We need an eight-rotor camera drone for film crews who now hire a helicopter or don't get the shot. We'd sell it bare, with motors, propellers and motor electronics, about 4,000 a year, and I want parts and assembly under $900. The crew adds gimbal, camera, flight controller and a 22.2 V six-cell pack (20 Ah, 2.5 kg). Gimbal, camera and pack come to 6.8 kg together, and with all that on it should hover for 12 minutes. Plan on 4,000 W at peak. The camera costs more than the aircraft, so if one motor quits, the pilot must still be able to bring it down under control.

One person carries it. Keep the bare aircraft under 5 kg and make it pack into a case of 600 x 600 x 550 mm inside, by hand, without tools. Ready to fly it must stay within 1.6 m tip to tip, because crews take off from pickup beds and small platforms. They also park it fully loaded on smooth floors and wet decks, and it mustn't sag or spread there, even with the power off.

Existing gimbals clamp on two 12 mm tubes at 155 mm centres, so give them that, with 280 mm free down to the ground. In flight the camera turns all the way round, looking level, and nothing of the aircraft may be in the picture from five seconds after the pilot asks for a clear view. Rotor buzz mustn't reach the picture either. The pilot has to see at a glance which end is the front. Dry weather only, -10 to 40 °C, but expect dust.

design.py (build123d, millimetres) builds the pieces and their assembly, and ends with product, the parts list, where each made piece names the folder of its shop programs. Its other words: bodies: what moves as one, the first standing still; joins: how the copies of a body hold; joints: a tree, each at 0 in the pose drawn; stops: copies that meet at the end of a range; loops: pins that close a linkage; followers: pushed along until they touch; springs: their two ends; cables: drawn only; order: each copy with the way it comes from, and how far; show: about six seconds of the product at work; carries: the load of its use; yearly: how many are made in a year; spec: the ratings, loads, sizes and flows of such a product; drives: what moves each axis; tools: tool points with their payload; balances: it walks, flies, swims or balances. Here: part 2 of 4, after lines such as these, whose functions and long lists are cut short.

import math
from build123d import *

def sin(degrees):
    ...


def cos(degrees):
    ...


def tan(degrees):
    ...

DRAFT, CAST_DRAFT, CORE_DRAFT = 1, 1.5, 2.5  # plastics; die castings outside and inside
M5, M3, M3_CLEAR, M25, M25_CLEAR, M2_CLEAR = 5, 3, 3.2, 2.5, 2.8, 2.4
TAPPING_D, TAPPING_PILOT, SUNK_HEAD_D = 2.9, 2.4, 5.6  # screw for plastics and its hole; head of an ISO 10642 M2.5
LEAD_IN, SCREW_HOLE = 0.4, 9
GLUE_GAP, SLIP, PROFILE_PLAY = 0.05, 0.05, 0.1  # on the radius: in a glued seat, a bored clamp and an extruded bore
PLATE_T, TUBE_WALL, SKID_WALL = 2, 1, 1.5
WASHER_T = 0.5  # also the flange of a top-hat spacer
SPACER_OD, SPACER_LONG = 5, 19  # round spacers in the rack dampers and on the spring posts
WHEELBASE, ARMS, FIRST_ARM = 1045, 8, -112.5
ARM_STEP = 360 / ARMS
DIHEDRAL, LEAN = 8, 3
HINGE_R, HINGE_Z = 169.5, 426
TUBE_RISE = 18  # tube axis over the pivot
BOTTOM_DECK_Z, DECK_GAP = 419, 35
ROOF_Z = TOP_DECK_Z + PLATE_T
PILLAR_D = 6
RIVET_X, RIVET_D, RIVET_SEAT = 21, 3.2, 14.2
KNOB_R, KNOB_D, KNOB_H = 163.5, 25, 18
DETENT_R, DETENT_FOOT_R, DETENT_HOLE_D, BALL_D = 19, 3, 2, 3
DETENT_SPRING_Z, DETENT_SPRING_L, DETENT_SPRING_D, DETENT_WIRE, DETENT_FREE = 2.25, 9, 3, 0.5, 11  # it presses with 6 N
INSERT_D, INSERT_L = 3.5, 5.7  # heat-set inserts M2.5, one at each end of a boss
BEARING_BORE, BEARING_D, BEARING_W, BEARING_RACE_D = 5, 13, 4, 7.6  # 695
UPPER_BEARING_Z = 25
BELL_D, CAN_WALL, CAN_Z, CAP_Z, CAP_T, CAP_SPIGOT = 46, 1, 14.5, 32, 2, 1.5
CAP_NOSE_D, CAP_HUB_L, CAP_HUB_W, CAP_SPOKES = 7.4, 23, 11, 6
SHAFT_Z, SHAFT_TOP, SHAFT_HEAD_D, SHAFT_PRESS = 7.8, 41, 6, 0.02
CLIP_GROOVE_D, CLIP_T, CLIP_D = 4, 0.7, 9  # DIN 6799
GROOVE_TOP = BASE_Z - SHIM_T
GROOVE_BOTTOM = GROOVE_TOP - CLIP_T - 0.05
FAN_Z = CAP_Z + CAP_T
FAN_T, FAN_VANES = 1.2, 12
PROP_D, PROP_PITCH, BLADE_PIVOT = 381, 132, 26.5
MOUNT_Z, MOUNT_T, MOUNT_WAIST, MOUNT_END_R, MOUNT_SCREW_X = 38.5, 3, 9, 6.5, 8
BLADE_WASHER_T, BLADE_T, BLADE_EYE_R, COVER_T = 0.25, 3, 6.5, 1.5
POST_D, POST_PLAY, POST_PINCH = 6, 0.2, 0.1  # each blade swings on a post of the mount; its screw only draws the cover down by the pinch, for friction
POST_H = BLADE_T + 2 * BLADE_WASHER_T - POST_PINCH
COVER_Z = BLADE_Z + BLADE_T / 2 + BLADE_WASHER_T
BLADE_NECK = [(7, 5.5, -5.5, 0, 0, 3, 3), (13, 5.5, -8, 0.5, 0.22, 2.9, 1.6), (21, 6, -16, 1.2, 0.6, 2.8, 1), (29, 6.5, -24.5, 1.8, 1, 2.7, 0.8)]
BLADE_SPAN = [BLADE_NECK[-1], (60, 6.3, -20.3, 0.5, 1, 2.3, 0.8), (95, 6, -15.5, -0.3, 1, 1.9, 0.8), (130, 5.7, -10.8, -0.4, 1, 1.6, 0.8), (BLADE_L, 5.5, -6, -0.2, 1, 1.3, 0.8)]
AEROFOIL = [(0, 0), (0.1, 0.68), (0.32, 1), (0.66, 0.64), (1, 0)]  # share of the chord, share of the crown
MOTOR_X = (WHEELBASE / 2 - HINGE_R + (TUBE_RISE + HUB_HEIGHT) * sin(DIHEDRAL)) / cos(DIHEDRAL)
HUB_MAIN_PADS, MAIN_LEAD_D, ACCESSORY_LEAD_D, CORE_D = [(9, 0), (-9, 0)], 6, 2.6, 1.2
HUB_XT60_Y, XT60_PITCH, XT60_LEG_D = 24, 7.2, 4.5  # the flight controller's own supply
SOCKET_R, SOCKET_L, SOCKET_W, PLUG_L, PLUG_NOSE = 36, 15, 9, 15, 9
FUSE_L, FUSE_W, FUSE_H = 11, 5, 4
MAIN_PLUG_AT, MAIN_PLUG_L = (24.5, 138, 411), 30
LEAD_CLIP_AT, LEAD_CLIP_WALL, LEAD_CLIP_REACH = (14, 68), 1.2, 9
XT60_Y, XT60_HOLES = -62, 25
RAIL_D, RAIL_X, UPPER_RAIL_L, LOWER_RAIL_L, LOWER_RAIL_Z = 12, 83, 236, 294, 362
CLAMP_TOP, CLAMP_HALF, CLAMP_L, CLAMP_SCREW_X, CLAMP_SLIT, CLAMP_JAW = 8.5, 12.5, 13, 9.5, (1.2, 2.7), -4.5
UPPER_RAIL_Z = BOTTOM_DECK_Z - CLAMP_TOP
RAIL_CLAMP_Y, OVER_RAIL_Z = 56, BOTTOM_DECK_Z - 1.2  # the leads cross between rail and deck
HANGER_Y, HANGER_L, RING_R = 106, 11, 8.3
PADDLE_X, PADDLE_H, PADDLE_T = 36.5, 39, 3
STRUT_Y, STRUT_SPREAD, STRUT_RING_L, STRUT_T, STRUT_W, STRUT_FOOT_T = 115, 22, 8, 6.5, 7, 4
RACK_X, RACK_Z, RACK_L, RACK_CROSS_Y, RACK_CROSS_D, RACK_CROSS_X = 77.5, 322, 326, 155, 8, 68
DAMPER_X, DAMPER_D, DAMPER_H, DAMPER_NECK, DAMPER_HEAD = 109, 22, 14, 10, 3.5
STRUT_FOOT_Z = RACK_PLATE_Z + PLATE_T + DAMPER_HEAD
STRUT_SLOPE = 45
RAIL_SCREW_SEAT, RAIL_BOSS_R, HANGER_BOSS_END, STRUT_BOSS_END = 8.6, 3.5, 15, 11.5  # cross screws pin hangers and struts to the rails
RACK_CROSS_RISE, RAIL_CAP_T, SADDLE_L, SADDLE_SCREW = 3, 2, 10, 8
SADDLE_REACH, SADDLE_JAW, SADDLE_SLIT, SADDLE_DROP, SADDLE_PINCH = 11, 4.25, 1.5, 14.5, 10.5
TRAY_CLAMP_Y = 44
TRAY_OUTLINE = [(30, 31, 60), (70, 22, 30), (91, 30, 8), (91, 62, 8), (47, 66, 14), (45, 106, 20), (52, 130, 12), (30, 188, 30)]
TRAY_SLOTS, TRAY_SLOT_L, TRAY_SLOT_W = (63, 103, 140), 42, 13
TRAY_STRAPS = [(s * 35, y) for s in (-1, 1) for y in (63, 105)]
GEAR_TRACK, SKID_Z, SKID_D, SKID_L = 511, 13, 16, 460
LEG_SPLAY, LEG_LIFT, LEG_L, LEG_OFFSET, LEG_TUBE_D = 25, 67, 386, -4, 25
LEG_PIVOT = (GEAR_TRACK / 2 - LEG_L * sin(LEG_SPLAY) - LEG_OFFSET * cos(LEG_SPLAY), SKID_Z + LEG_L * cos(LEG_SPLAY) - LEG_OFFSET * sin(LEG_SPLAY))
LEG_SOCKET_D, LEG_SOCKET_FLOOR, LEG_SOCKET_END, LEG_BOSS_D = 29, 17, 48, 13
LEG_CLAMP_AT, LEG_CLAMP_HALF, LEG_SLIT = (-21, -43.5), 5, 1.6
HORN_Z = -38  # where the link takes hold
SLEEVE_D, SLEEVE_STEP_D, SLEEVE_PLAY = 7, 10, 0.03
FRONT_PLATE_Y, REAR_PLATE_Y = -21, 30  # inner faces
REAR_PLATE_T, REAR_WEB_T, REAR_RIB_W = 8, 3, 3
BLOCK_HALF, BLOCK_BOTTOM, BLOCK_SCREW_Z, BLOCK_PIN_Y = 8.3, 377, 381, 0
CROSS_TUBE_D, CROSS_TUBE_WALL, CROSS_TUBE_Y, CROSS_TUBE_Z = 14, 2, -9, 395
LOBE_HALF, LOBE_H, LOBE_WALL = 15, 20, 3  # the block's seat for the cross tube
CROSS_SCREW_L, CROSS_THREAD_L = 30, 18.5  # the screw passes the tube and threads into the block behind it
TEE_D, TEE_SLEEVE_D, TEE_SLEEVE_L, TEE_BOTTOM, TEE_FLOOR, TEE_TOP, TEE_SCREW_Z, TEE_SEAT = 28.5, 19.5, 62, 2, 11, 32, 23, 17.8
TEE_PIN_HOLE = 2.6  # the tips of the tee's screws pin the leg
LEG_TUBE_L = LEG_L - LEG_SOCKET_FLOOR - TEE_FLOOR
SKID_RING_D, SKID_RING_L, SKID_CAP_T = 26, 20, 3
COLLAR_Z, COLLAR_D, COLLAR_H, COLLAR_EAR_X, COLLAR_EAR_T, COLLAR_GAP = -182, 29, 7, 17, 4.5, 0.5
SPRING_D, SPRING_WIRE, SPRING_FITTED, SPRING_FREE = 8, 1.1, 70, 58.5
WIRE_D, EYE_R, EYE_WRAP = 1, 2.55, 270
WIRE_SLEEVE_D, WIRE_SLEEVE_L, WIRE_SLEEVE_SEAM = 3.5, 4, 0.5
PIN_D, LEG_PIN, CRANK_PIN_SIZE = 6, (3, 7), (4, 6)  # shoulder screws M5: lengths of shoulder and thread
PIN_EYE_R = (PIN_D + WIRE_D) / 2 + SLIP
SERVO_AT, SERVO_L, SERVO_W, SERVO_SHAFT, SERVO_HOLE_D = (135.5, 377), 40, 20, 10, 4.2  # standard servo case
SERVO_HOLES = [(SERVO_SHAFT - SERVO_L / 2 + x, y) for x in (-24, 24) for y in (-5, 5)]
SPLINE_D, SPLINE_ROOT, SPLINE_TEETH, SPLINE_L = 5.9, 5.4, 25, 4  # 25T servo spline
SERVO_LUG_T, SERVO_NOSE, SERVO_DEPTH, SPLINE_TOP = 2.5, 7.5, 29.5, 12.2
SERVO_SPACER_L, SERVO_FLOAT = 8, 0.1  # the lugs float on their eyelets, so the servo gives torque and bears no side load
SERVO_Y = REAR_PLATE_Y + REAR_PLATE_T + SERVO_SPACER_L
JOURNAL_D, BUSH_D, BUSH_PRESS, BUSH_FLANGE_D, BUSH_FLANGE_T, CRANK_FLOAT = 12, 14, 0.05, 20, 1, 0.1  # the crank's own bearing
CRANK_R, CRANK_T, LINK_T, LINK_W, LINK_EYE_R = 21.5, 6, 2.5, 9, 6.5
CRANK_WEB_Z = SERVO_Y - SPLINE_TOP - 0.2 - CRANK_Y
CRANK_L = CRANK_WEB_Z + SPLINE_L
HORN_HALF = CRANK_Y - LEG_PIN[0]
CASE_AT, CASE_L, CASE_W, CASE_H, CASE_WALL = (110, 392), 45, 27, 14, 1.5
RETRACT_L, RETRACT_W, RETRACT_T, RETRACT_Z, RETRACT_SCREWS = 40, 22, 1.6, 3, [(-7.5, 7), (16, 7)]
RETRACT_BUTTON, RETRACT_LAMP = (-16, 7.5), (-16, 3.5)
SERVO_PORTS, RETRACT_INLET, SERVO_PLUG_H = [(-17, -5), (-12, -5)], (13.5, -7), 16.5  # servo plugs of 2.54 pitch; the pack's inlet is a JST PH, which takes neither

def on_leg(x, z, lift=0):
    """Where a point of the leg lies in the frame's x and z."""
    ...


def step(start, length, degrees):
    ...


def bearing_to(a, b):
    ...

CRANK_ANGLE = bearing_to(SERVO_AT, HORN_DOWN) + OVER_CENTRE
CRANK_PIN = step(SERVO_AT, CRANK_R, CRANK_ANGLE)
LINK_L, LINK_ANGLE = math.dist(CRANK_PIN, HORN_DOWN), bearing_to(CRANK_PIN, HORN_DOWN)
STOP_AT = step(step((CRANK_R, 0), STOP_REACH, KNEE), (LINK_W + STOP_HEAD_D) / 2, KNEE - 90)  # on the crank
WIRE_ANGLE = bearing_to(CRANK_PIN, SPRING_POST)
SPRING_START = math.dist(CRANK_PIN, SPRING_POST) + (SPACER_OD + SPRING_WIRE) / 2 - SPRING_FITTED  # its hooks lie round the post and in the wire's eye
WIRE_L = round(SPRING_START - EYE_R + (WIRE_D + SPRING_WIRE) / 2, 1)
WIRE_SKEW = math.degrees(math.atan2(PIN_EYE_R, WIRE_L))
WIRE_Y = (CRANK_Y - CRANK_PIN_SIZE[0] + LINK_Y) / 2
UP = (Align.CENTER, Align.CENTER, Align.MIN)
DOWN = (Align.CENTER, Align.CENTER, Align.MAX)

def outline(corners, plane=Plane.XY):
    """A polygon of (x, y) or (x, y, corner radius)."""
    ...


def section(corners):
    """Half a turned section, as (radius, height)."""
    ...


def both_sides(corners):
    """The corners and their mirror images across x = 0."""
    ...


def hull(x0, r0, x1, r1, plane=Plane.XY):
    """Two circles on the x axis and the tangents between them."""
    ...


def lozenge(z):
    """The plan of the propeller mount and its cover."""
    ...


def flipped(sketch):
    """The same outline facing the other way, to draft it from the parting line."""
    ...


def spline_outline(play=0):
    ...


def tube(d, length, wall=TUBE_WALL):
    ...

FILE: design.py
def make_bell_cap(stock=0):
    """The top of the bell; stock: what the casting has over the machined faces."""
    r, spigot, nose = BELL_D / 2, BELL_D / 2 - CAN_WALL - 0.02 + stock, UPPER_BEARING_Z + BEARING_W - stock
    slope = 0.1 if stock else 0
    with BuildPart() as cap:
        revolve(section([(0, nose), (CAP_NOSE_D / 2 - 0.15, nose), (CAP_NOSE_D / 2, CAP_Z), (r - 2.6, CAP_Z), (r - 2.5, CAP_Z - CAP_SPIGOT), (spigot - slope, CAP_Z - CAP_SPIGOT), (spigot, CAP_Z), (r, CAP_Z), (r - 0.06, FAN_Z), (0, FAN_Z)]))
        with BuildSketch(Plane.XY.offset(FAN_Z)):
            SlotOverall(CAP_HUB_L, CAP_HUB_W)
        extrude(amount=MOUNT_Z - FAN_Z, taper=CAST_DRAFT)
        vent = outline([(12.6, -4.6, 1.2), (17.8, -7.8, 1.2), (20.4, 0, 9), (17.8, 7.8, 1.2), (12.6, 4.6, 1.2)], Plane.XY.offset(FAN_Z))
        extrude([(-vent.face()).rotate(Axis.Z, 360 * (k + 0.5) / CAP_SPOKES) for k in range(CAP_SPOKES)], CAP_T + 0.1, taper=5, mode=Mode.SUBTRACT)
        if not stock:
            Hole((BEARING_BORE - SHAFT_PRESS) / 2)
            with Locations((-MOUNT_SCREW_X, 0), (MOUNT_SCREW_X, 0)):
                Hole(M3 / 2)
    return cap.part


def make_shaft():
    """Its head takes the thrust from the bell and centres the propeller mount; its clip hands the thrust to the bearings."""
    r, head, groove, c = BEARING_BORE / 2, SHAFT_HEAD_D / 2, CLIP_GROOVE_D / 2, 0.3
    with BuildPart() as shaft:
        revolve(section([(0, SHAFT_Z), (r - c, SHAFT_Z), (r, SHAFT_Z + c), (r, GROOVE_BOTTOM), (groove, GROOVE_BOTTOM), (groove, GROOVE_TOP), (r, GROOVE_TOP),
                         (r, MOUNT_Z), (head, MOUNT_Z), (head, SHAFT_TOP - c), (head - c, SHAFT_TOP), (0, SHAFT_TOP)]))
    return shaft.part


def make_fan():
    """Centrifugal fan, keyed on the bell's hub: it draws air up through the stator and throws it out of its windows."""
    r, lid = BELL_D / 2, MOUNT_Z - FAN_T
    with BuildPart() as fan:
        revolve(section([(0, lid), (r, lid), (r - 0.05, MOUNT_Z, 0.5), (0, MOUNT_Z)]))
        vane = outline([(14, -0.6), (r - 3, -0.6), (r - 0.3, -1.5), (r - 0.3, 1.5), (r - 3, 0.6), (14, 0.6)], Plane.XY.offset(lid))
        extrude([(-vane.face()).rotate(Axis.Z, 360 * k / FAN_VANES) for k in range(FAN_VANES)], lid - FAN_Z, taper=DRAFT)
        with BuildSketch(Plane.XY.offset(lid)):
            SlotOverall(CAP_HUB_L + 0.05, CAP_HUB_W + 0.05)
        extrude(amount=FAN_T, mode=Mode.SUBTRACT)
    return fan.part


def make_propeller_mount(machined=True):
    """Its two posts take the blades' pull, 460 N each at full throttle."""
    ends = [(-BLADE_PIVOT, 0, MOUNT_T), (BLADE_PIVOT, 0, MOUNT_T)]
    with BuildPart() as mount:
        extrude(lozenge(0), MOUNT_T, taper=CORE_DRAFT)
        with Locations(*ends):
            Cone(POST_D / 2, POST_D / 2 - POST_H * tan(CAST_DRAFT), POST_H, align=UP)
        if machined:
            Hole(SHAFT_HEAD_D / 2 + SLIP)
            with Locations((-MOUNT_SCREW_X, 0), (MOUNT_SCREW_X, 0)):
                Hole(M3_CLEAR / 2)
            with Locations(*ends):
                Hole(M3 / 2)
    return mount.part


def make_propeller_cover():
    with BuildPart() as cover:
        extrude(lozenge(0), COVER_T, taper=3)
        Cone(4.1, 4.2, COVER_Z - MOUNT_Z - MOUNT_T, align=DOWN)
        Cone(2.9, 2.8, COVER_Z - MOUNT_Z - MOUNT_T, align=DOWN, mode=Mode.SUBTRACT)
        with Locations((-MOUNT_SCREW_X, 0), (MOUNT_SCREW_X, 0)):
            Hole(2.2)
        with Locations((-BLADE_PIVOT, 0), (BLADE_PIVOT, 0)):
            Hole(M3_CLEAR / 2)
    return cover.part


def chord(row):
    """The middles of a blade section's leading and trailing edge, as (y, z), set to the propeller's pitch."""
    span, lead, trail, high, share = row[:5]
    return (lead, high), (trail, high - (lead - trail) * share * PROP_PITCH / (2 * math.pi * (BLADE_PIVOT + span)))


def aerofoil(row):
    (y0, z0), (y1, z1) = chord(row)
    thick, land = row[5:]
    crown = [(y0 + (y1 - y0) * f, z0 + (z1 - z0) * f + land / 2 + (thick - land) * share) for f, share in AEROFOIL]
    with BuildSketch(Plane.YZ.offset(row[0])) as sketch:
        with BuildLine():
            Spline(*crown)
            Polyline(crown[-1], (y1, z1 - land / 2), (y0, z0 - land / 2), crown[0])
        make_face()
    return sketch.sketch


def make_blade_ccw():
    """Folding blade, from its pivot along x; the leading edge is at +y."""
    neck, lead, trail = BLADE_NECK[0][:3]
    with BuildPart() as blade:
        with BuildSketch(Plane.XY.offset(-BLADE_T / 2)):
            with BuildLine():
                eye = CenterArc((0, 0), BLADE_EYE_R, 82, 196)
                Polyline(eye @ 1, (neck, trail), (neck, lead), eye @ 0)
            make_face()
        extrude(amount=BLADE_T)
        loft([aerofoil(row) for row in BLADE_NECK])
        loft([aerofoil(row) for row in BLADE_SPAN])
        Hole((POST_D + POST_PLAY) / 2)
    return blade.part


def make_blade_cw():
    with BuildPart() as blade:
        add(make_blade_ccw())
        mirror(about=Plane.XZ, mode=Mode.REPLACE)
    return blade.part


# ---------------------------------------------------------------- retracts and legs
HOUSING_SCREWS = [(RAIL_X, BLOCK_SCREW_Z), LEG_PIVOT, (RAIL_X, CROSS_TUBE_Z)]
SERVO_POSTS = [(SERVO_AT[0] + x, SERVO_AT[1] + z) for x, z in SERVO_HOLES]
RAIL_EYES = [(RAIL_X, UPPER_RAIL_Z), (RAIL_X, LOWER_RAIL_Z)]


def make_front_plate():
    """Front plate of a retract housing, drawn in the frame's x and z."""
    x0 = RAIL_X - 9.5
    with BuildPart() as plate:
        extrude(outline([(x0, LOWER_RAIL_Z - 9.5, 7), (RAIL_X + 25, LOWER_RAIL_Z - 6, 10), (SERVO_AT[0] - 5.5, LOWER_RAIL_Z - 13, 4), (SERVO_AT[0] + 9, SERVO_AT[1] + 3, 6), (SERVO_AT[0] - 2, 407, 5), (RAIL_X + 20, 407, 8),
                         (RAIL_X + 9, BOTTOM_DECK_Z - 0.3, 3), (x0, BOTTOM_DECK_Z - 0.3, 4)]), PLATE_T)
        with Locations(*RAIL_EYES):
            Hole(RAIL_D / 2 + SLIP)
        with Locations(SERVO_AT):
            Hole(3.5)  # reaches the crank's screw
        with Locations(*HOUSING_SCREWS):
            Hole(M3_CLEAR / 2)
        with Locations(*[(CASE_AT[0] + x, CASE_AT[1] + z) for x, z in RETRACT_SCREWS]):
            Hole(M2_CLEAR / 2)
    return plate.part


def make_rear_plate(machined=True):
    """Ribbed rear plate of a retract housing: it carries the crank's bearing, and so the landing load. Both faces are alike, so that one casting serves left and right."""
    x0, (sx, sz), high, top = RAIL_X - 9.5, SERVO_AT, REAR_PLATE_T / 2, BOTTOM_DECK_Z - 0.3
    far, lean = SERVO_POSTS[-1][0] + 4.5, high * tan(CORE_DRAFT)
    low_screw, _, high_screw = HOUSING_SCREWS
    bosses = [(SERVO_AT, BUSH_FLANGE_D / 2 + 0.5), (RAIL_EYES[0], 8), (LEG_PIVOT, SLEEVE_STEP_D / 2 + 0.5), (low_screw, 4), (high_screw, 4), *[(at, 3.3) for at in SERVO_POSTS]]
    ribs = [(SERVO_AT, high_screw), (SERVO_AT, LEG_PIVOT), (low_screw, RAIL_EYES[0]), (low_screw, SERVO_POSTS[1]), (LEG_PIVOT, SERVO_POSTS[0]), (SERVO_AT, SERVO_POSTS[2]), (SERVO_AT, SERVO_POSTS[3])]
    with BuildPart() as plate:
        extrude(outline([(x0, LOWER_RAIL_Z - 9.5, 7), (RAIL_X + 22, LOWER_RAIL_Z - 6, 6), (sx, sz - 12, 8), (far, sz - 9.5, 4), (far, 400, 5), (RAIL_X + 22, 405, 8), (RAIL_X + 9, top, 3), (x0, top, 4)]), REAR_WEB_T / 2, taper=CORE_DRAFT)
        for at, r in bosses:
            with Locations(at):
                Cone(r, r - lean, high, align=UP)
        for a, b in ribs:
            extrude(outline([step(end, REAR_RIB_W / 2, bearing_to(a, b) + turn) for end, turn in ((a, -90), (b, -90), (b, 90), (a, 90))]), high, taper=CORE_DRAFT + 1)
        with Locations(*RAIL_EYES):
            Cone(RAIL_D / 2 + PROFILE_PLAY, RAIL_D / 2 + PROFILE_PLAY + 1.5 * lean, high, align=UP, mode=Mode.SUBTRACT)
        with Locations(SERVO_AT):
            if machined:
                Hole(BUSH_D / 2)
            else:
                Cone(BUSH_D / 2 - 0.7, BUSH_D / 2 - 0.7 + 1.5 * lean, high, align=UP, mode=Mode.SUBTRACT)
        if machined:
            with Locations(*HOUSING_SCREWS):
                Hole(M3_CLEAR / 2)
            with Locations(*SERVO_POSTS):
                Hole(M25 / 2)
        mirror(about=Plane.XY)
    return plate.part


def block_profile():
    """The housing block's extrusion, about the upper rail: a hollow lobe gives the cross tube a long seat."""
    low, middle, h = BLOCK_BOTTOM - UPPER_RAIL_Z, CROSS_TUBE_Z - UPPER_RAIL_Z, LOBE_H / 2
    with BuildSketch() as sketch:
        add(outline(both_sides([(4.5, low, 2), (4.5, middle - h, 1), (LOBE_HALF, middle - h, 2), (LOBE_HALF, middle + h, 2), (BLOCK_HALF, middle + h, 1), (BLOCK_HALF, BLOCK_HALF, 5)])))
        Circle(RAIL_D / 2 + PROFILE_PLAY, mode=Mode.SUBTRACT)
        with GridLocations(LOBE_HALF, 1, 2, 1), Locations((0, middle)):
            RectangleRounded(LOBE_HALF - 2 * LOBE_WALL - 1, LOBE_H - 2 * LOBE_WALL - 2, 1.5, mode=Mode.SUBTRACT)
    return sketch.sketch


def make_housing_block():
    """Takes the leg's moment into the cross tube, which ties it to the other side; a screw pins each of its two tubes. z runs from its rear end."""
    length, middle, tube_z = REAR_PLATE_Y - FRONT_PLATE_Y, CROSS_TUBE_Z - UPPER_RAIL_Z, REAR_PLATE_Y - CROSS_TUBE_Y
    with BuildPart() as block:
        extrude(block_profile(), length)
        with Locations(Location((0, middle, tube_z), (0, -90, 0))):
            Hole(CROSS_TUBE_D / 2 + SLIP)
        with Locations(Location((0, 0, REAR_PLATE_Y - BLOCK_PIN_Y), (0, -90, 0))):
            Hole(M3_CLEAR / 2)
        with Locations((0, BLOCK_SCREW_Z - UPPER_RAIL_Z, 0), (0, middle, 0)):
            Cylinder(M3 / 2, SCREW_HOLE, align=UP, mode=Mode.SUBTRACT)
        with Locations((0, BLOCK_SCREW_Z - UPPER_RAIL_Z, length)):
            Cylinder(M3 / 2, SCREW_HOLE, align=DOWN, mode=Mode.SUBTRACT)
        with Locations((0, middle, tube_z)):
            Cylinder(M3_CLEAR / 2, length - tube_z, align=UP, mode=Mode.SUBTRACT)
            Cylinder(M3 / 2, CROSS_THREAD_L, align=DOWN, mode=Mode.SUBTRACT)
    return block.part


SLEEVE_L, SLEEVE_JOURNAL = REAR_PLATE_Y - FRONT_PLATE_Y, -2 * FRONT_PLATE_Y


def make_pivot_sleeve():
    r, step, c = (SLEEVE_D - SLEEVE_PLAY) / 2, SLEEVE_STEP_D / 2, 0.3
    with BuildPart() as sleeve:
        revolve(section([(0, 0), (r - c, 0), (r, c), (r, SLEEVE_JOURNAL), (step, SLEEVE_JOURNAL), (step, SLEEVE_L - c), (step - c, SLEEVE_L), (0, SLEEVE_L)]))
        Cylinder(M3 / 2, SCREW_HOLE, align=UP, mode=Mode.SUBTRACT)
        with Locations((0, 0, SLEEVE_L)):
            Cylinder(M3 / 2, SCREW_HOLE, align=DOWN, mode=Mode.SUBTRACT)
    return sleeve.part


def leg_slit():
    with BuildPart() as slit:
        extrude(outline(both_sides([(LEG_SLIT / 2 + 0.35, -LEG_SOCKET_END), (LEG_SLIT / 2, -LEG_SOCKET_END + 20, 0.7)]), Plane.YZ.offset(LEG_OFFSET - 30)), 30)
    return slit.part


def make_leg_socket(machined=True):
    """Swings on the sleeve and clamps the leg; alike on both sides, so that one casting serves left and right."""
    r, o, lid = LEG_SOCKET_D / 2, LEG_OFFSET, 2.2 - LEG_SOCKET_FLOOR
    cx, cz = LEG_CLAMP_AT
    with BuildPart() as socket:
        revolve(section([(o, lid + 0.4), (o + r, lid, 1.5), (o + r, -LEG_SOCKET_END), (o, -LEG_SOCKET_END)]), Axis((o, 0, 0), (0, 0, 1)))
        with BuildPart(mode=Mode.PRIVATE) as half:
            extrude(outline([(-4, 2), (o - 11, lid - 1), (o + 12, lid - 1), (5, 1)], Plane.XZ), 2, taper=CAST_DRAFT)
            for x0, x1 in ((-3.5, o - 5), (3, o + 6)):
                extrude(outline([(x0 - 1.3, -2), (x1 - 1.3, lid - 1), (x1 + 1.3, lid - 1), (x0 + 1.3, -2)], Plane.XZ), 11.5, taper=CAST_DRAFT)
            extrude(outline([(o - r + 1.6, cz + 4.4), (cx - 4.2, cz + 4.4, 3), (cx - 4.2, cz - 4.4, 3), (o - r + 1.6, cz - 4.4)], Plane.XZ), LEG_CLAMP_HALF, taper=CAST_DRAFT)
            with Locations(Rot(90, 0, 0)):
                Cone(LEG_BOSS_D / 2, LEG_BOSS_D / 2 - 0.5, SLEEVE_JOURNAL / 2 - 0.15, align=UP)
            with Locations(Location((o, -r + 2, HORN_Z), (90, 0, 0))):
                Cone(7, 5.5, HORN_HALF - r + 2, align=UP)
            if not machined:
                with Locations(Location((o, -HORN_HALF, HORN_Z), (90, 0, 0))):
                    Cone(1.4, 1.8, 5, align=DOWN, mode=Mode.SUBTRACT)
            mirror(about=Plane.XZ)
        add(half.part)
        bore = LEG_TUBE_D / 2 + (SLIP if machined else -0.6)
        with Locations((o, 0, -LEG_SOCKET_END)):
            if machined:
                Cylinder(bore, LEG_SOCKET_END - LEG_SOCKET_FLOOR, align=UP, mode=Mode.SUBTRACT)
            else:
                Cone(bore + 0.3, bore - 0.5, LEG_SOCKET_END - LEG_SOCKET_FLOOR - 0.3, align=UP, mode=Mode.SUBTRACT)
        add(leg_slit(), mode=Mode.SUBTRACT)
        with Locations(Rot(90, 0, 0)):
            if machined:
                Hole(SLEEVE_D / 2)
            else:
                for way in (UP, DOWN):
                    Cone(*((2.5, 3.1) if way == UP else (3.1, 2.5)), SLEEVE_JOURNAL / 2, align=way, mode=Mode.SUBTRACT)
        if machined:
            with Locations(Location((o, 0, HORN_Z), (90, 0, 0))):
                Hole(M5 / 2)
            with Locations(Location((cx, 0, cz), (90, 0, 0))):
                Hole(M3 / 2)
                Cylinder(M3_CLEAR / 2, LEG_CLAMP_HALF, align=UP, mode=Mode.SUBTRACT)
    return socket.part


STOP_HOLES = [STOP_AT, (STOP_AT[0], -STOP_AT[1])]


def make_crank(stock=0):
    """Its journal runs in the rear plate, and the servo's spline only turns it; it has a nose for the stop screw of either side. stock: what the casting has over the journal."""
    nose, side, r = STOP_AT[0], abs(STOP_AT[1]), (JOURNAL_D - SLEEVE_PLAY) / 2
    half = [(-8.5, 8.5, 7), (CRANK_R - 4, 5, 6), (nose - 1.5, side + 4.6, 3), (nose + 4.8, side + 1.5, 3), (nose + 2.5, side - 4, 3)]
    with BuildPart() as crank:
        extrude(outline([*[(x, -y, f) for x, y, f in half], (CRANK_R + 5, 0, 2), *reversed(half)]), CRANK_T, taper=CAST_DRAFT)
        if stock:
            Cone(r + stock + CRANK_L * tan(CAST_DRAFT), r + stock, CRANK_L, align=UP)
        else:
            revolve(section([(0, 0), (r, 0), (r, CRANK_L - LEAD_IN), (r - LEAD_IN, CRANK_L), (0, CRANK_L)]))
        Cone(4.2, 4.2 - CRANK_WEB_Z * tan(CORE_DRAFT + 0.5), CRANK_WEB_Z, align=UP, mode=Mode.SUBTRACT)
        if not stock:
            extrude(outline(spline_outline(0.02)), CRANK_L, mode=Mode.SUBTRACT)
            with Locations((CRANK_R, 0)):
                Hole(M5 / 2)
            with Locations(*STOP_HOLES):
                Hole(M3 / 2)
    return crank.part


def make_link():
    with BuildPart() as link:
        with BuildSketch() as plan:
            with Locations((0, 0), (LINK_L, 0)):
                Circle(LINK_EYE_R)
            Rectangle(LINK_L, LINK_W, align=(Align.MIN, Align.CENTER))
            fillet([v for v in plan.vertices() if abs(abs(v.Y) - LINK_W / 2) < 0.01], 4)
        extrude(amount=LINK_T)
        with Locations((0, 0), (LINK_L, 0)):
            Hole(PIN_D / 2 + 0.025)
    return link.part


def make_leg_tube():
    with BuildPart() as part:
        add(tube(LEG_TUBE_D, LEG_TUBE_L))
        with Locations(Location((0, 0, TEE_SCREW_Z - TEE_FLOOR), (90, 0, 0))):
            Hole(TEE_PIN_HOLE / 2)
    return part.part


SKID_TUBE_L = SKID_L - 2 * SKID_CAP_T


def make_skid_tube():
    return tube(SKID_D, SKID_TUBE_L, SKID_WALL)


def tee_socket():
    """The tee's socket, in which the leg is bonded; it is cored out beside the sleeve."""
    bore, low = LEG_TUBE_D / 2 + GLUE_GAP, TEE_BOTTOM + 1.8
    with BuildPart() as socket:
        revolve(section([(0, low), (bore - 1.7, low), (bore - 1.5, TEE_FLOOR), (bore, TEE_FLOOR), (bore + 0.2, TEE_TOP - 1), (bore + 0.6, TEE_TOP), (0, TEE_TOP)]))
        Cylinder(TEE_SLEEVE_D / 2, TEE_SLEEVE_L, rotation=(90, 0, 0), mode=Mode.SUBTRACT)
    return socket.part


def make_tee(machined=True):
    """Joins leg and skid; the skid runs along y through the origin."""
    r, s, skid, half = TEE_D / 2, TEE_SLEEVE_D / 2, SKID_D / 2 + GLUE_GAP, TEE_SLEEVE_L / 2
    with BuildPart() as tee:
        revolve(outline([(0, -half), (s - 0.3, -half), (s, -r - 1), (s, r + 1), (s - 0.3, half), (0, half)]), Axis.Y)
        revolve(section([(0, TEE_BOTTOM - 0.3), (r, TEE_BOTTOM, 1), (r, TEE_TOP), (0, TEE_TOP)]))
        for side in (90, -90):
            with Locations(Location((0, 0, TEE_SCREW_Z), (side, 0, 0))):
                Cone(4, 3.4, TEE_SEAT, align=UP)
        add(tee_socket(), mode=Mode.SUBTRACT)
        revolve(outline([(0, -half), (skid + 0.3, -half), (skid, 0), (skid + 0.3, half), (0, half)]), Axis.Y, mode=Mode.SUBTRACT)
        if machined:
            with Locations(Location((0, 0, TEE_SCREW_Z), (90, 0, 0))):
                Hole(M25 / 2)
    return tee.part


def make_skid_damper():
    """Silicone barrel, pushed over the skid's end."""
    r, bore = SKID_RING_D / 2, SKID_D / 2 - 0.4
    with BuildPart() as damper:
        revolve(section([(bore, 0), (r - 3, 0), (r, 5, 6), (r, SKID_RING_L - 5, 6), (r - 3, SKID_RING_L), (bore, SKID_RING_L)]))
    return damper.part


def end_plug(d, wall, head):
    """Silicone plug for a tube's end, which lies at z = 0."""
    r, plug = d / 2, d / 2 - wall + 0.3
    with BuildPart() as cap:
        revolve(section([(0, head), (r, head, head - 0.5), (r, 0), (plug, 0), (plug, -7), (plug - 0.6, -8), (plug - 2.4, -8), (plug - 2.6, 0), (0, 0)]))
    return cap.part


def make_skid_cap():
    return end_plug(SKID_D, SKID_WALL, SKID_CAP_T)


def make_collar_half():
    """Half of the spring collar; the leg runs along z, and the screws along y."""
    face = COLLAR_GAP + COLLAR_EAR_T
    with BuildPart() as half:
        Cylinder(COLLAR_D / 2, COLLAR_H)
        with BuildSketch(Plane.XZ.offset(COLLAR_GAP)):
            SlotOverall(2 * COLLAR_EAR_X + COLLAR_H + 0.6, COLLAR_H + 0.6)
        extrude(amount=COLLAR_EAR_T, taper=DRAFT)
        with BuildSketch(Plane.XZ.offset(COLLAR_GAP)):
            Rectangle(60, COLLAR_H - 0.1)
        extrude(amount=COLLAR_D / 2, taper=DRAFT, mode=Mode.INTERSECT)
        Hole(LEG_TUBE_D / 2)
        with Locations(*[Location((s * COLLAR_EAR_X, -face, 0), (90, 0, 0)) for s in (-1, 1)]):
            Cylinder(3.4, 12, align=UP, mode=Mode.SUBTRACT)
            Hole(M3_CLEAR / 2)
    return half.part


def make_leg_spring():
    return tube(SPRING_D, SPRING_FITTED, SPRING_WIRE)


def make_detent_spring():
    return tube(DETENT_SPRING_D, DETENT_SPRING_L, DETENT_WIRE)

def make_spring_wire():
    """Wire with an eye at each end; the one for the spring stands square to the one for the crank pin."""
    with BuildPart() as wire:
        with BuildLine() as path:
            near = CenterArc((0, 0), PIN_EYE_R, -90 - EYE_WRAP, EYE_WRAP)
            run = Line((0, -PIN_EYE_R), (WIRE_L, -PIN_EYE_R))
            on_far = lambda degrees: run @ 1 + (EYE_R * sin(degrees), 0, EYE_R - EYE_R * cos(degrees))
            ThreePointArc(run @ 1, on_far(EYE_WRAP / 2), on_far(EYE_WRAP))
        with BuildSketch(Plane(near @ 0, z_dir=near % 0)):
            Circle(WIRE_D / 2)
        sweep(path=path.line)
    return wire.part


def make_wire_sleeve():
    """An open sleeve, laid on the wire from the side and crimped shut."""
    with BuildPart() as sleeve:
        Cylinder(WIRE_SLEEVE_D / 2, WIRE_SLEEVE_L, align=UP)
        Hole(WIRE_D / 2)
        Box(WIRE_SLEEVE_SEAM, WIRE_SLEEVE_D, WIRE_SLEEVE_L, align=(Align.CENTER, Align.MIN, Align.MIN), mode=Mode.SUBTRACT)
    return sleeve.part


def make_retract_board():
    with BuildPart() as board:
        Box(RETRACT_L, RETRACT_W, RETRACT_T, align=UP)
        with Locations(*RETRACT_SCREWS):
            Hole(M2_CLEAR / 2)
    return board.part


def make_retract_case():
    """Covers the retract board; its open side lies on the front plate, at z = 0."""
    w, post_z = CASE_WALL, RETRACT_Z + RETRACT_T
    with BuildPart() as case:
        with BuildSketch():
            RectangleRounded(CASE_L, CASE_W, 3)
        extrude(amount=CASE_H, taper=DRAFT)
        fillet(case.faces().sort_by(Axis.Z)[-1].edges(), 1.5)
        with BuildSketch():
            RectangleRounded(CASE_L - 2 * w, CASE_W - 2 * w, 1.5)
        extrude(amount=CASE_H - w, taper=DRAFT, mode=Mode.SUBTRACT)
        with Locations(*[(x, y, post_z) for x, y in RETRACT_SCREWS]):
            Cone(2.2, 2.35, CASE_H - w - post_z, align=UP)
            Cone(M2_CLEAR / 2, M2_CLEAR / 2 - 0.08, CASE_H - post_z, align=UP, mode=Mode.SUBTRACT)
        with BuildSketch(Plane.XY.offset(CASE_H)):
            with Locations(*SERVO_PORTS):
                RectangleRounded(3.4, 8.6, 0.5)
            with Locations(RETRACT_INLET):
                RectangleRounded(10, 7, 1)
        extrude(amount=-w, mode=Mode.SUBTRACT)
        with Locations(RETRACT_BUTTON):
            Hole(1.75)
        with Locations(RETRACT_LAMP):
            Hole(1)
    return case.part


# ---------------------------------------------------------------- rails and rack
def pinned_tube(d, length, wall, holes):
    """A tube with cross holes for M3 screws, each as (distance from its middle, angle from x)."""
    with BuildPart() as part:
        add(tube(d, length, wall))
        with Locations(*[Rot(0, 0, turn) * Location((0, 0, length / 2 + at), (0, 90, 0)) for at, turn in holes]):
            Hole(M3_CLEAR / 2)
    return part.part


STRUT_EYES = [e * STRUT_Y + s * STRUT_SPREAD for e in (-1, 1) for s in (-1, 1)]
UPPER_RAIL_HOLES = [(y, 0) for y in (-HANGER_Y, BLOCK_PIN_Y, HANGER_Y)]
LOWER_RAIL_HOLES = [(-HANGER_Y, 0), (HANGER_Y, 0), *[(y, 90 - STRUT_SLOPE) for y in STRUT_EYES]]
CROSS_TUBE_L, CROSS_TUBE_HOLES = 2 * (RAIL_X + LOBE_HALF), [(-RAIL_X, 90), (RAIL_X, 90)]


def make_upper_rail():
    return pinned_tube(RAIL_D, UPPER_RAIL_L, TUBE_WALL, UPPER_RAIL_HOLES)


def make_lower_rail():
    return pinned_tube(RAIL_D, LOWER_RAIL_L, TUBE_WALL, LOWER_RAIL_HOLES)


def make_cross_tube():
    return pinned_tube(CROSS_TUBE_D, CROSS_TUBE_L, CROSS_TUBE_WALL, CROSS_TUBE_HOLES)


def make_rack_rail():
    return tube(RAIL_D, RACK_L)


def make_rack_cross_tube():
    return tube(RACK_CROSS_D, 2 * RACK_CROSS_X)


def make_rail_cap():
    return end_plug(RAIL_D, TUBE_WALL, RAIL_CAP_T)


def clamp_profile(body):
    """An extrusion round a rail."""
    with BuildSketch() as sketch:
        add(outline(body))
        Circle(RAIL_D / 2 + PROFILE_PLAY, mode=Mode.SUBTRACT)
    return sketch.sketch


CLAMP_JAWS = [(5.5, -RING_R, 5), (7.5, CLAMP_JAW, 1), (CLAMP_HALF, CLAMP_JAW, 0.8), (CLAMP_HALF, CLAMP_TOP, 0.8)]
CLAMP_BODY = [(-RING_R, -RING_R, 8), *CLAMP_JAWS, (-CLAMP_HALF, CLAMP_TOP, 0.8), (-CLAMP_HALF, 2, 0.8), (-RING_R, 2, 1)]
CORNER_REACH, CORNER_L = 18, 15.5
CORNER_BODY = [(-RING_R, -RING_R, 4.5), *CLAMP_JAWS, (-CORNER_REACH, CLAMP_TOP, 1), (-CORNER_REACH, -2.5, 1), (-RING_R, -2.5, 1)]


def clamp_slit(length):
    """The slit on a clamp's +x side, and the room for the screw that draws it shut."""
    with BuildPart() as room:
        with Locations((0, CLAMP_SLIT[0])):
            Box(2 * CLAMP_HALF, CLAMP_SLIT[1] - CLAMP_SLIT[0], length, align=Align.MIN)
        with Locations(Location((CLAMP_SCREW_X, CLAMP_SLIT[0], length / 2), (-90, 0, 0))):
            Cylinder(M3_CLEAR / 2, CLAMP_TOP, align=UP)
            Cylinder(M3 / 2, CLAMP_TOP, align=DOWN)
    return room.part


def make_rail_clamp():
    with BuildPart() as clamp:
        extrude(clamp_profile(CLAMP_BODY), CLAMP_L)
        add(clamp_slit(CLAMP_L), mode=Mode.SUBTRACT)
        with Locations(Location((-CLAMP_SCREW_X, CLAMP_TOP, CLAMP_L / 2), (-90, 0, 0))):
            Hole(M3 / 2)
    return clamp.part


def make_corner_clamp():
    with BuildPart() as clamp:
        extrude(clamp_profile(CORNER_BODY), CORNER_L)
        add(clamp_slit(CORNER_L), mode=Mode.SUBTRACT)
        with Locations(Location((RACK_CROSS_X - RACK_X, RACK_CROSS_RISE, CORNER_L / 2), (0, -90, 0))):
            Cylinder(RACK_CROSS_D / 2 + GLUE_GAP, CORNER_REACH, align=UP, mode=Mode.SUBTRACT)
    return clamp.part


def saddle_profile():
    top, jaw = CLAMP_TOP - RACK_CROSS_RISE, SADDLE_JAW
    with BuildSketch() as sketch:
        add(outline([(-6, top, 0.8), (-6, -3.5, 3), (-jaw, -6, 2), (-jaw, -SADDLE_DROP, 1), (jaw, -SADDLE_DROP, 1), (jaw, -6, 2), (6, -3.5, 3), (6, 0, 0.8), (SADDLE_REACH, 0, 0.8), (SADDLE_REACH, top, 0.8)]))
        Circle(RACK_CROSS_D / 2 + PROFILE_PLAY, mode=Mode.SUBTRACT)
    return sketch.sketch


def make_tray_saddle():
    """Clamps the rear cross tube and carries the tray's tail."""
    with BuildPart() as saddle:
        extrude(saddle_profile(), SADDLE_L)
        Box(SADDLE_SLIT, SADDLE_DROP, SADDLE_L, align=(Align.CENTER, Align.MAX, Align.MIN), mode=Mode.SUBTRACT)
        with Locations(Location((SADDLE_SCREW, 0, SADDLE_L / 2), (-90, 0, 0))):
            Hole(M25 / 2)
        with Locations(Location((0, -SADDLE_PINCH, SADDLE_L / 2), (0, 90, 0))):
            Cylinder(M3_CLEAR / 2, SADDLE_JAW, align=UP, mode=Mode.SUBTRACT)
            Cylinder(M3 / 2, SADDLE_JAW, align=DOWN, mode=Mode.SUBTRACT)
    return saddle.part


HANGER_SEATS = [Location((-RAIL_SCREW_SEAT, y, 0), (0, 90, 0)) for y in (0, UPPER_RAIL_Z - LOWER_RAIL_Z)]


def hanger_screw_holes():
    """Clear through the near wall of each ring, and a pilot in the boss behind the rail."""
    with BuildPart() as holes:
        with Locations(*HANGER_SEATS):
            Cone(M3_CLEAR / 2 + 0.1, M3_CLEAR / 2, RAIL_SCREW_SEAT, align=UP)
            Cone(TAPPING_PILOT / 2 + 0.2, TAPPING_PILOT / 2 - 0.05, RAIL_SCREW_SEAT + HANGER_BOSS_END - 1, align=UP)
    return holes.part


def make_hanger():
    """Ties the lower rail, at the origin, to the upper one; its paddle takes the user's accessories."""
    rise, lean = UPPER_RAIL_Z - LOWER_RAIL_Z, HANGER_L / 2 * tan(DRAFT)
    with BuildPart() as hanger:
        with Locations((0, 0), (0, rise)):
            Cone(RING_R, RING_R - lean, HANGER_L / 2, align=UP)
        extrude(outline([(-2.5, 5), (7, 3), (7, rise - 3), (-2.5, rise - 5)]), 4, taper=DRAFT)
        extrude(outline([(4, 0), (PADDLE_X, 0, 3), (PADDLE_X, PADDLE_H, 3), (4, PADDLE_H)]), PADDLE_T / 2, taper=DRAFT)
        recess = outline([(-0.5, 10, 1), (5, 10, 1), (5, rise - 10, 1), (-0.5, rise - 10, 1)], Plane.XY.offset(4))
        extrude(flipped(recess), 3, taper=DRAFT, mode=Mode.SUBTRACT)
        with BuildSketch():
            with Locations((17.5, PADDLE_H / 2)):
                RectangleRounded(3.5, 13, 1)
        extrude(amount=PADDLE_T, mode=Mode.SUBTRACT)
        mirror(about=Plane.XY)
        with Locations(*HANGER_SEATS):
            Cylinder(RAIL_BOSS_R, RAIL_SCREW_SEAT + HANGER_BOSS_END, align=UP)
        add(hanger_screw_holes(), mode=Mode.SUBTRACT)
        with Locations(*[Location((0, y, 0), (turn, 0, 0)) for y in (0, rise) for turn in (0, 180)]):
            Cone(RAIL_D / 2 + PROFILE_PLAY, RAIL_D / 2 + PROFILE_PLAY + lean, HANGER_L / 2, align=UP, mode=Mode.SUBTRACT)
    return hanger.part


STRUT_DROP, STRUT_REACH = LOWER_RAIL_Z - STRUT_FOOT_Z, DAMPER_X - RAIL_X
STRUT_LEVEL = Location((0, 0, 0), (0, -STRUT_SLOPE, 0))  # the frame's axes, seen from the strut


def strut_eye(side, machined, reach=5):
    """The bore of one eye, as reamed or as cast."""
    bore = RAIL_D / 2 + SLIP
    inner, outer = (bore, bore) if machined else (bore - 0.7, bore - 0.7 + (7 + reach) * tan(CORE_DRAFT))
    with BuildPart() as eye:
        revolve(outline([(0, side * (STRUT_SPREAD - 7)), (inner, side * (STRUT_SPREAD - 7)), (outer, side * (STRUT_SPREAD + reach)), (0, side * (STRUT_SPREAD + reach))]), Axis.Y)
    return eye.part


def make_strut(machined=True):
    """V strut from the lower rail, which runs along y, to a rack damper; the V lies in the plane z = 0."""
    apex, w = STRUT_DROP / sin(STRUT_SLOPE) - 8, STRUT_W / 2
    with BuildPart() as strut:
        for s in (-1, 1):
            limb = outline([(3, s * (STRUT_SPREAD - w)), (3, s * (STRUT_SPREAD + w)), (7, s * (STRUT_SPREAD + w)), (apex, s * (w + 2.5)), (apex + 13, s * (w + 2.5)), (apex + 13, -s), (apex - 3.5, -s), (7, s * (STRUT_SPREAD - w - 2))])
            extrude(limb, STRUT_T / 2, taper=CORE_DRAFT)
            extrude(flipped(limb), STRUT_T / 2, taper=CORE_DRAFT)
            y, h = s * STRUT_SPREAD, STRUT_RING_L / 2
            revolve(outline([(0, y - h - 0.6), (RING_R, y - h), (RING_R, y + h), (0, y + h + 0.6)]), Axis.Y)
            with Locations((0, y, 0)):
                Cone(RAIL_BOSS_R + 0.2, RAIL_BOSS_R - 0.3, RAIL_SCREW_SEAT, align=UP)
                Cone(RAIL_BOSS_R - 0.4, RAIL_BOSS_R + 0.2, STRUT_BOSS_END, align=DOWN)
                if machined:
                    Cylinder(M3_CLEAR / 2, RAIL_SCREW_SEAT, align=UP, mode=Mode.SUBTRACT)
                    Cylinder(M3 / 2, STRUT_BOSS_END, align=DOWN, mode=Mode.SUBTRACT)
        with BuildPart(mode=Mode.PRIVATE) as foot:
            extrude(outline([(STRUT_REACH - 4, -5.6), (STRUT_REACH + 6, -4.6, 4), (STRUT_REACH + 6, 4.6, 4), (STRUT_REACH - 4, 5.6)], Plane.XY.offset(-STRUT_DROP)), STRUT_FOOT_T, taper=CAST_DRAFT)
        add(foot.part.moved(STRUT_LEVEL))
        with Locations(STRUT_LEVEL * Pos(STRUT_REACH, 0, -STRUT_DROP)):
            Box(60, 60, 20, align=DOWN, mode=Mode.SUBTRACT)
            with Locations((0, 0, STRUT_FOOT_T)):
                Cone(3, 4, 12, align=UP, mode=Mode.SUBTRACT)
            if machined:
                Hole(M3_CLEAR / 2)
        for s in (-1, 1):
            add(strut_eye(s, machined), mode=Mode.SUBTRACT)
    return strut.part


def make_damper():
    """Silicone rack damper; the link plate lies on it, at z = 0."""
    r, neck, top = DAMPER_D / 2, DAMPER_NECK / 2, PLATE_T + DAMPER_HEAD
    with BuildPart() as damper:
        revolve(section([(4.5, -DAMPER_H), (r - 2.5, -DAMPER_H), (r, 3.5 - DAMPER_H, 5), (r, -3.5, 5), (r - 2.5, 0), (neck, 0), (neck, PLATE_T), (neck + 1.5, PLATE_T), (neck + 1, top), (SPACER_OD / 2, top), (SPACER_OD / 2, -4), (4.3, -4, 1.2)]))
    return damper.part


def make_damper_plate():
    """From a clamp on the rack rail, at the origin, out to its damper."""
    with BuildPart() as plate:
        extrude(hull(-CLAMP_SCREW_X + 2, 7, DAMPER_X - RACK_X, DAMPER_D / 2), PLATE_T)
        with Locations((-CLAMP_SCREW_X, 0), (CLAMP_SCREW_X, 0)):
            Hole(M3_CLEAR / 2)
        with Locations((DAMPER_X - RACK_X, 0)):
            Hole(DAMPER_NECK / 2)
    return plate.part


TRAY_SCREWS = [(s * RACK_X + x, TRAY_CLAMP_Y) for s in (1, -1) for x in (-CLAMP_SCREW_X, CLAMP_SCREW_X)]
TRAY_TAIL_SCREW = (0, RACK_CROSS_Y + SADDLE_SCREW)


def make_battery_tray(countersunk=True):
    """The one screw under the pack is sunk, so that the pack lies flat."""
    with BuildPart() as tray:
        with BuildSketch():
            add(outline(both_sides(TRAY_OUTLINE)))
            with Locations(*[(0, y) for y in TRAY_SLOTS]):
                RectangleRounded(TRAY_SLOT_L, TRAY_SLOT_W, 4, mode=Mode.SUBTRACT)
            with Locations(*TRAY_STRAPS):
                SlotOverall(24, 7, rotation=90, mode=Mode.SUBTRACT)
            with Locations((-7, RACK_CROSS_Y + 14), (7, RACK_CROSS_Y + 14)):
                SlotOverall(12, 5, rotation=90, mode=Mode.SUBTRACT)
        extrude(amount=PLATE_T)
        with Locations(*TRAY_SCREWS):
            Hole(M3_CLEAR / 2)
        if countersunk:
            with Locations((*TRAY_TAIL_SCREW, PLATE_T)):
                CounterSinkHole(M25_CLEAR / 2, SUNK_HEAD_D / 2, counter_sink_angle=90)
    return tray.part


# ---------------------------------------------------------------- bought parts
def screw(d, length, head_d, head_h, key, crown=0.0, shoulder=0.0):
    """A socket screw; crown rounds a button head, and shoulder is the length of a shoulder screw's journal."""
    r, tip = d / 2, -shoulder - length
    shank = [(0, tip), (r - 0.12 * d, tip), (r, tip + 0.12 * d), *([(r, -shoulder), (PIN_D / 2, -shoulder), (PIN_D / 2, 0)] if shoulder else [(r, 0)])]
    with BuildPart() as part:
        with BuildSketch(Plane.XZ):
            with BuildLine():
                Polyline((key * 0.62 if crown else head_d / 2 - 0.1 * head_h, head_h), (0, head_h), *shank, (head_d / 2, 0), (head_d / 2, 0.25 if crown else 0.9 * head_h))
                if crown:
                    RadiusArc((head_d / 2, 0.25), (key * 0.62, head_h), -crown)
                else:
                    Line((head_d / 2, 0.9 * head_h), (head_d / 2 - 0.1 * head_h, head_h))
            make_face()
        revolve()
        with BuildSketch(Plane.XY.offset(head_h)):
            RegularPolygon(key / 2, 6, major_radius=False)
        extrude(amount=-0.55 * head_h, mode=Mode.SUBTRACT)
    return part.part


def make_cap_screw(d, length):  # ISO 4762
    return screw(d, length, *{2: (3.8, 2, 1.5), 2.5: (4.5, 2.5, 2), 3: (5.5, 3, 2.5), 4: (7, 4, 3)}[d])


def make_button_screw(d, length):  # ISO 7380
    return screw(d, length, *{2.5: (4.7, 1.4, 1.5, 2.8), 3: (5.7, 1.65, 2, 3.3)}[d])


def make_shoulder_screw(shoulder, length):
    return screw(M5, length, 9, 2.5, 3, shoulder=shoulder)


def make_sunk_screw(d, length):  # ISO 10642
    r = d / 2
    with BuildPart() as part:
        revolve(section([(0, -length), (r - 0.25, -length), (r, 0.25 - length), (r, r - SUNK_HEAD_D / 2), (SUNK_HEAD_D / 2, 0), (0, 0)]))
        with BuildSketch():
            RegularPolygon(0.75, 6, major_radius=False)
        extrude(amount=-1.1, mode=Mode.SUBTRACT)
    return part.part


def make_crank_bush():
    """Flanged plain bearing; z = 0 is the underside of its flange."""
    with BuildPart() as bush:
        Cylinder((BUSH_D + BUSH_PRESS) / 2, REAR_PLATE_T, align=DOWN)
        Cylinder(BUSH_FLANGE_D / 2, BUSH_FLANGE_T, align=UP)
        Hole(JOURNAL_D / 2 + 0.01)
    return bush.part


def make_insert():
    with BuildPart() as insert:
        Cylinder(INSERT_D / 2, INSERT_L, align=DOWN)
        Hole(M25 / 2)
    return insert.part


LEAD_CLIP_R = MAIN_LEAD_D / 2 + LEAD_CLIP_WALL


def make_lead_clip():
    """P-clip, hanging from z = 0; the lead runs along y."""
    with BuildPart() as clip:
        with BuildSketch(Plane.XZ):
            Rectangle(LEAD_CLIP_REACH + 4.5, 2 * LEAD_CLIP_WALL, align=(Align.MIN, Align.MAX))
            with Locations((0, -LEAD_CLIP_R)):
                Circle(LEAD_CLIP_R)
                Circle(MAIN_LEAD_D / 2, mode=Mode.SUBTRACT)
        extrude(amount=4.5, both=True)
        with Locations((LEAD_CLIP_REACH, 0)):
            Hole(M3_CLEAR / 2)
    return clip.part


def make_top_hat(bore, d, length, flange):
    """Flanged spacer; z = 0 is the underside of its flange."""
    with BuildPart() as spacer:
        Cylinder(d / 2, length, align=DOWN)
        Cylinder(flange / 2, WASHER_T, align=UP)
        Hole(bore / 2)
    return spacer.part


def make_tapping_screw(d, length):
    r, head_r, head_h = d / 2, 0.95 * d, 0.83 * d
    with BuildPart() as part:
        revolve(section([(0, -length), (0.1 * d, -length), (r, 0.8 * d - length), (r, 0), (head_r, 0), (head_r, head_h, 0.4 * d), (0, head_h)]))
        with Locations((0, 0, head_h)):
            for turn in (0, 90):
                Box(d, 0.22 * d, head_h, rotation=(0, 0, turn), mode=Mode.SUBTRACT)
    return part.part


def make_nut(d, flats, height, collar=0):
    with BuildPart() as nut:
        with BuildSketch():
            RegularPolygon(flats / 2, 6, major_radius=False)
        extrude(amount=height)
        if collar:
            Cylinder(flats / 2 - 0.2, height + collar, align=UP)
        Hole(d / 2)
    return nut.part


def make_washer(bore, d, t):
    return tube(d, t, (d - bore) / 2)


def make_pillar():
    with BuildPart() as pillar:
        Cylinder(PILLAR_D / 2, DECK_GAP, align=UP)
        Hole(M3 / 2)
    return pillar.part


def make_rivet():  # ISO 15977, as set
    r, grip = RIVET_D / 2, 2.9
    with BuildPart() as rivet:
        revolve(section([(0.8, 0.9), (3.2, 0.3), (3.2, 0), (r, 0), (r, -grip), (r + 0.55, -grip), (r + 0.55, -grip - 1.5), (0.8, -grip - 2)]))
    return rivet.part


def make_ball():
    with BuildPart() as ball:
        Sphere(BALL_D / 2)
    return ball.part


def make_bearing_inner():
    return tube(BEARING_RACE_D, BEARING_W, (BEARING_RACE_D - BEARING_BORE) / 2)


def make_bearing_outer():
    r, race, shield = BEARING_D / 2, BEARING_RACE_D / 2 + 0.05, BEARING_D / 2 - 1.1
    with BuildPart() as ring:
        revolve(section([(race, 0.3), (shield, 0.3), (shield, 0), (r, 0), (r, BEARING_W), (shield, BEARING_W), (shield, BEARING_W - 0.3), (race, BEARING_W - 0.3)]))
    return ring.part


def make_clip():
    with BuildPart() as clip:
        with BuildSketch():
            Circle(CLIP_D / 2)
            Circle(CLIP_GROOVE_D / 2, mode=Mode.SUBTRACT)
            add(outline([(0, -1.6), (1.5, -1.7), (5, -2.4), (5, 2.4), (1.5, 1.7), (0, 1.6)]), mode=Mode.SUBTRACT)
        extrude(amount=CLIP_T)
    return clip.part


def make_servo_case():
    """Standard servo, on its output axis; z = 0 is the face of its lugs, and the output points to +z."""
    middle = SERVO_SHAFT - SERVO_L / 2
    with BuildPart() as case:
        with BuildSketch(Plane.XY.offset(-SERVO_DEPTH)):
            with Locations((middle, 0)):
                RectangleRounded(SERVO_L, SERVO_W, 1.5)
        extrude(amount=SERVO_DEPTH + SERVO_NOSE - 1.5)
        chamfer(case.faces().sort_by(Axis.Z)[0].edges(), 0.8)
        with BuildSketch():
            with Locations((middle, 0)):
                RectangleRounded(54, 18, 2)
        extrude(amount=-SERVO_LUG_T)
        Cylinder(7, SERVO_NOSE, align=UP)
        with Locations(*SERVO_HOLES):
            Hole(SERVO_HOLE_D / 2)
        with Locations(*[(middle + x, y, -SERVO_DEPTH) for x in (-17, 17) for y in (-7, 7)]):
            Cylinder(1.7, 1, align=UP, mode=Mode.SUBTRACT)
        with Locations((0, 0, 2)):
            Cylinder(SPLINE_D / 2 + 0.05, SERVO_NOSE, align=UP, mode=Mode.SUBTRACT)
    return case.part


def make_servo_output():
    with BuildPart() as output:
        with Locations((0, 0, 2)):
            Cylinder(SPLINE_D / 2, SPLINE_TOP + 0.2 - SPLINE_L - 2, align=UP)
        extrude(outline(spline_outline(), Plane.XY.offset(SPLINE_TOP + 0.2 - SPLINE_L)), SPLINE_L - 0.2)
        with Locations((0, 0, SPLINE_TOP)):
            Cylinder(M3 / 2, 7, align=DOWN, mode=Mode.SUBTRACT)
    return output.part


def make_arm_socket():
    """Coaxial power socket; its mouth is at x = 0."""
    with BuildPart() as socket:
        Box(SOCKET_L, SOCKET_W, SOCKET_W, align=(Align.MAX, Align.CENTER, Align.CENTER))
        with Locations(Rot(0, 90, 0)):
            Cylinder(3, PLUG_NOSE, align=DOWN, mode=Mode.SUBTRACT)
    return socket.part


def make_arm_fuse():
    """Surface-mount fuse, standing on z = 0."""
    with BuildPart() as fuse:
        Box(FUSE_L, FUSE_W, FUSE_H, align=UP)
    return fuse.part


def make_arm_plug():
    with BuildPart() as plug:
        revolve(outline([(-PLUG_NOSE, 0), (-PLUG_NOSE, 2.6), (0.5 - PLUG_NOSE, 3), (0, 3), (0, 4.2), (PLUG_L - 4, 4.2), (PLUG_L, 3.2), (PLUG_L, 0)]), Axis.X)
    return plug.part


def make_main_plug():
    """8 mm anti-spark bullet plug, from its lead along +y."""
    with BuildPart() as plug:
        revolve(outline([(0, 0), (3.8, 0), (4.2, 8), (6, 11), (6, MAIN_PLUG_L), (4.8, MAIN_PLUG_L), (4.8, 14), (4, 14), (4, MAIN_PLUG_L - 2), (0, MAIN_PLUG_L - 2)]), Axis.Y)
    return plug.part


def make_main_socket():
    """6.5 mm bullet socket for the minus lead: the other size and gender, so that the pack can't be plugged in reversed."""
    with BuildPart() as socket:
        revolve(outline([(0, 0), (3.6, 0), (4, 8), (5.05, 10), (5.05, MAIN_PLUG_L - 12), (4.15, MAIN_PLUG_L - 12), (4.15, MAIN_PLUG_L - 2), (3.25, MAIN_PLUG_L - 2), (3.25, 14), (0, 14)]), Axis.Y)
    return socket.part


def make_board_xt60():
    """Upright XT60 socket, standing on z = 0."""
    with BuildPart() as socket:
        extrude(outline([(-8, -4), (5.5, -4), (8, -1.5), (8, 1.5), (5.5, 4), (-8, 4)]), 16)
        with Locations(*[(s * XT60_PITCH / 2, 0, 16) for s in (-1, 1)]):
            Cylinder(1.75, 7, align=DOWN, mode=Mode.SUBTRACT)
    return socket.part


def make_xt60():
    """XT60 accessory socket with two ears, hanging from z = 0; its mouth faces -y."""
    with BuildPart() as socket:
        extrude(outline([(-8, 0), (8, 0), (8, -5.5), (5.5, -8), (-8, -8)], Plane.XZ), 8, both=True)
        with BuildSketch():
            SlotOverall(XT60_HOLES + 7, 7)
        extrude(amount=-4)
        with Locations((-XT60_HOLES / 2, 0), (XT60_HOLES / 2, 0)):
            Hole(M3 / 2)
        with Locations(*[Location((x, -8, -4), (90, 0, 0)) for x in (-3.6, 3.6)]):
            Cylinder(1.75, 7, align=DOWN, mode=Mode.SUBTRACT)
    return socket.part


# ---------------------------------------------------------------- places
EACH_ARM, SIDES = range(ARMS), (1, -1)
FLIP, ALONG_X, TO_FRONT = Rot(180, 0, 0), Rot(0, 90, 0), Rot(90, 0, 0)
RADIAL = [Rot(0, 0, FIRST_ARM + k * ARM_STEP) for k in EACH_ARM]
ARM = [r * Pos(HINGE_R, 0, HINGE_Z) * Rot(0, -DIHEDRAL, 0) for r in RADIAL]
HAND = [1 if k % 2 == 0 else -1 for k in EACH_ARM]  # 1: anticlockwise from above
MOTOR = [a * Pos(MOTOR_X, 0, TUBE_RISE) * Rot(h * LEAN, 0, 0) for a, h in zip(ARM, HAND)]
KNOB = [r * Pos(KNOB_R, 0, ROOF_Z) for r in RADIAL]
BLADE_ENDS = [Rot(0, 0, turn) * Pos(BLADE_PIVOT, 0, 0) for turn in (0, 180)]
OUTBOARD = {1: Rot(0, 0, 0), -1: Rot(0, 0, 180)}
LEG = {s: OUTBOARD[s] * Pos(LEG_PIVOT[0], 0, LEG_PIVOT[1]) * Rot(0, -LEG_SPLAY, 0) for s in SIDES}
SKID = {s: LEG[s] * Pos(LEG_OFFSET, 0, -LEG_L) for s in SIDES}
CORNERS = [(s, e) for s in SIDES for e in (-1, 1)]  # side, end


def facing(s, y, at, way=-1, angle=0):
    """A place in a retract housing: at (x, z) on side s, with its z along way * y and its x turned up by angle from outboard."""
    return Location(Plane((s * at[0], y, at[1]), x_dir=(s * cos(angle), 0, sin(angle)), z_dir=(0, way, 0)))


def upright(s, y, t, at=(0, 0), angle=0):
    """A flat piece drawn in x and z, lying from y to y + t on side s."""
    return facing(s, y + t if s > 0 else y, at, -s, angle)


def clamp_at(s, x, y, z, length=CLAMP_L):
    """A clamp on a rail, its slit outboard."""
    return upright(s, y - length / 2, length, (x, z))


RAIL_CLAMPS = [(s, RAIL_X, e * RAIL_CLAMP_Y, UPPER_RAIL_Z) for s, e in CORNERS] + [(s, RACK_X, e * STRUT_Y, RACK_Z) for s, e in CORNERS] + [(s, RACK_X, TRAY_CLAMP_Y, RACK_Z) for s in SIDES]
RAILS = [(RAIL_X, UPPER_RAIL_Z, UPPER_RAIL_L), (RAIL_X, LOWER_RAIL_Z, LOWER_RAIL_L), (RACK_X, RACK_Z, RACK_L)]
FRONT_FACE_Y, REAR_FACE_Y = FRONT_PLATE_Y - PLATE_T, REAR_PLATE_Y + REAR_PLATE_T
CASE = facing(1, FRONT_FACE_Y, CASE_AT)
COLLAR_FACE = COLLAR_GAP + COLLAR_EAR_T
INNER_EAR = on_leg(LEG_OFFSET - COLLAR_EAR_X, COLLAR_Z)
WIRE = {s: facing(s, WIRE_Y, CRANK_PIN, -1, WIRE_ANGLE) * Rot(0, 0, WIRE_SKEW) for s in SIDES}
SPRING_TOP = step(CRANK_PIN, SPRING_START, WIRE_ANGLE)
SPRING_FOOT = step(SPRING_TOP, SPRING_FITTED, WIRE_ANGLE)
STOP_SCREW = step(step(SERVO_AT, STOP_AT[0], CRANK_ANGLE), STOP_AT[1], CRANK_ANGLE + 90)
SERVO_LUGS, EYELET_Y = [(s, at) for s in SIDES for at in SERVO_POSTS], SERVO_Y + SERVO_LUG_T + SERVO_FLOAT
STRUT = {(s, e): Pos(s * RAIL_X, e * STRUT_Y, LOWER_RAIL_Z) * OUTBOARD[s] * STRUT_LEVEL.inverse() for s, e in CORNERS}
INBOARD = {s: Rot(0, -90 * s, 0) for s in SIDES}  # turns a screw's head to the frame's middle
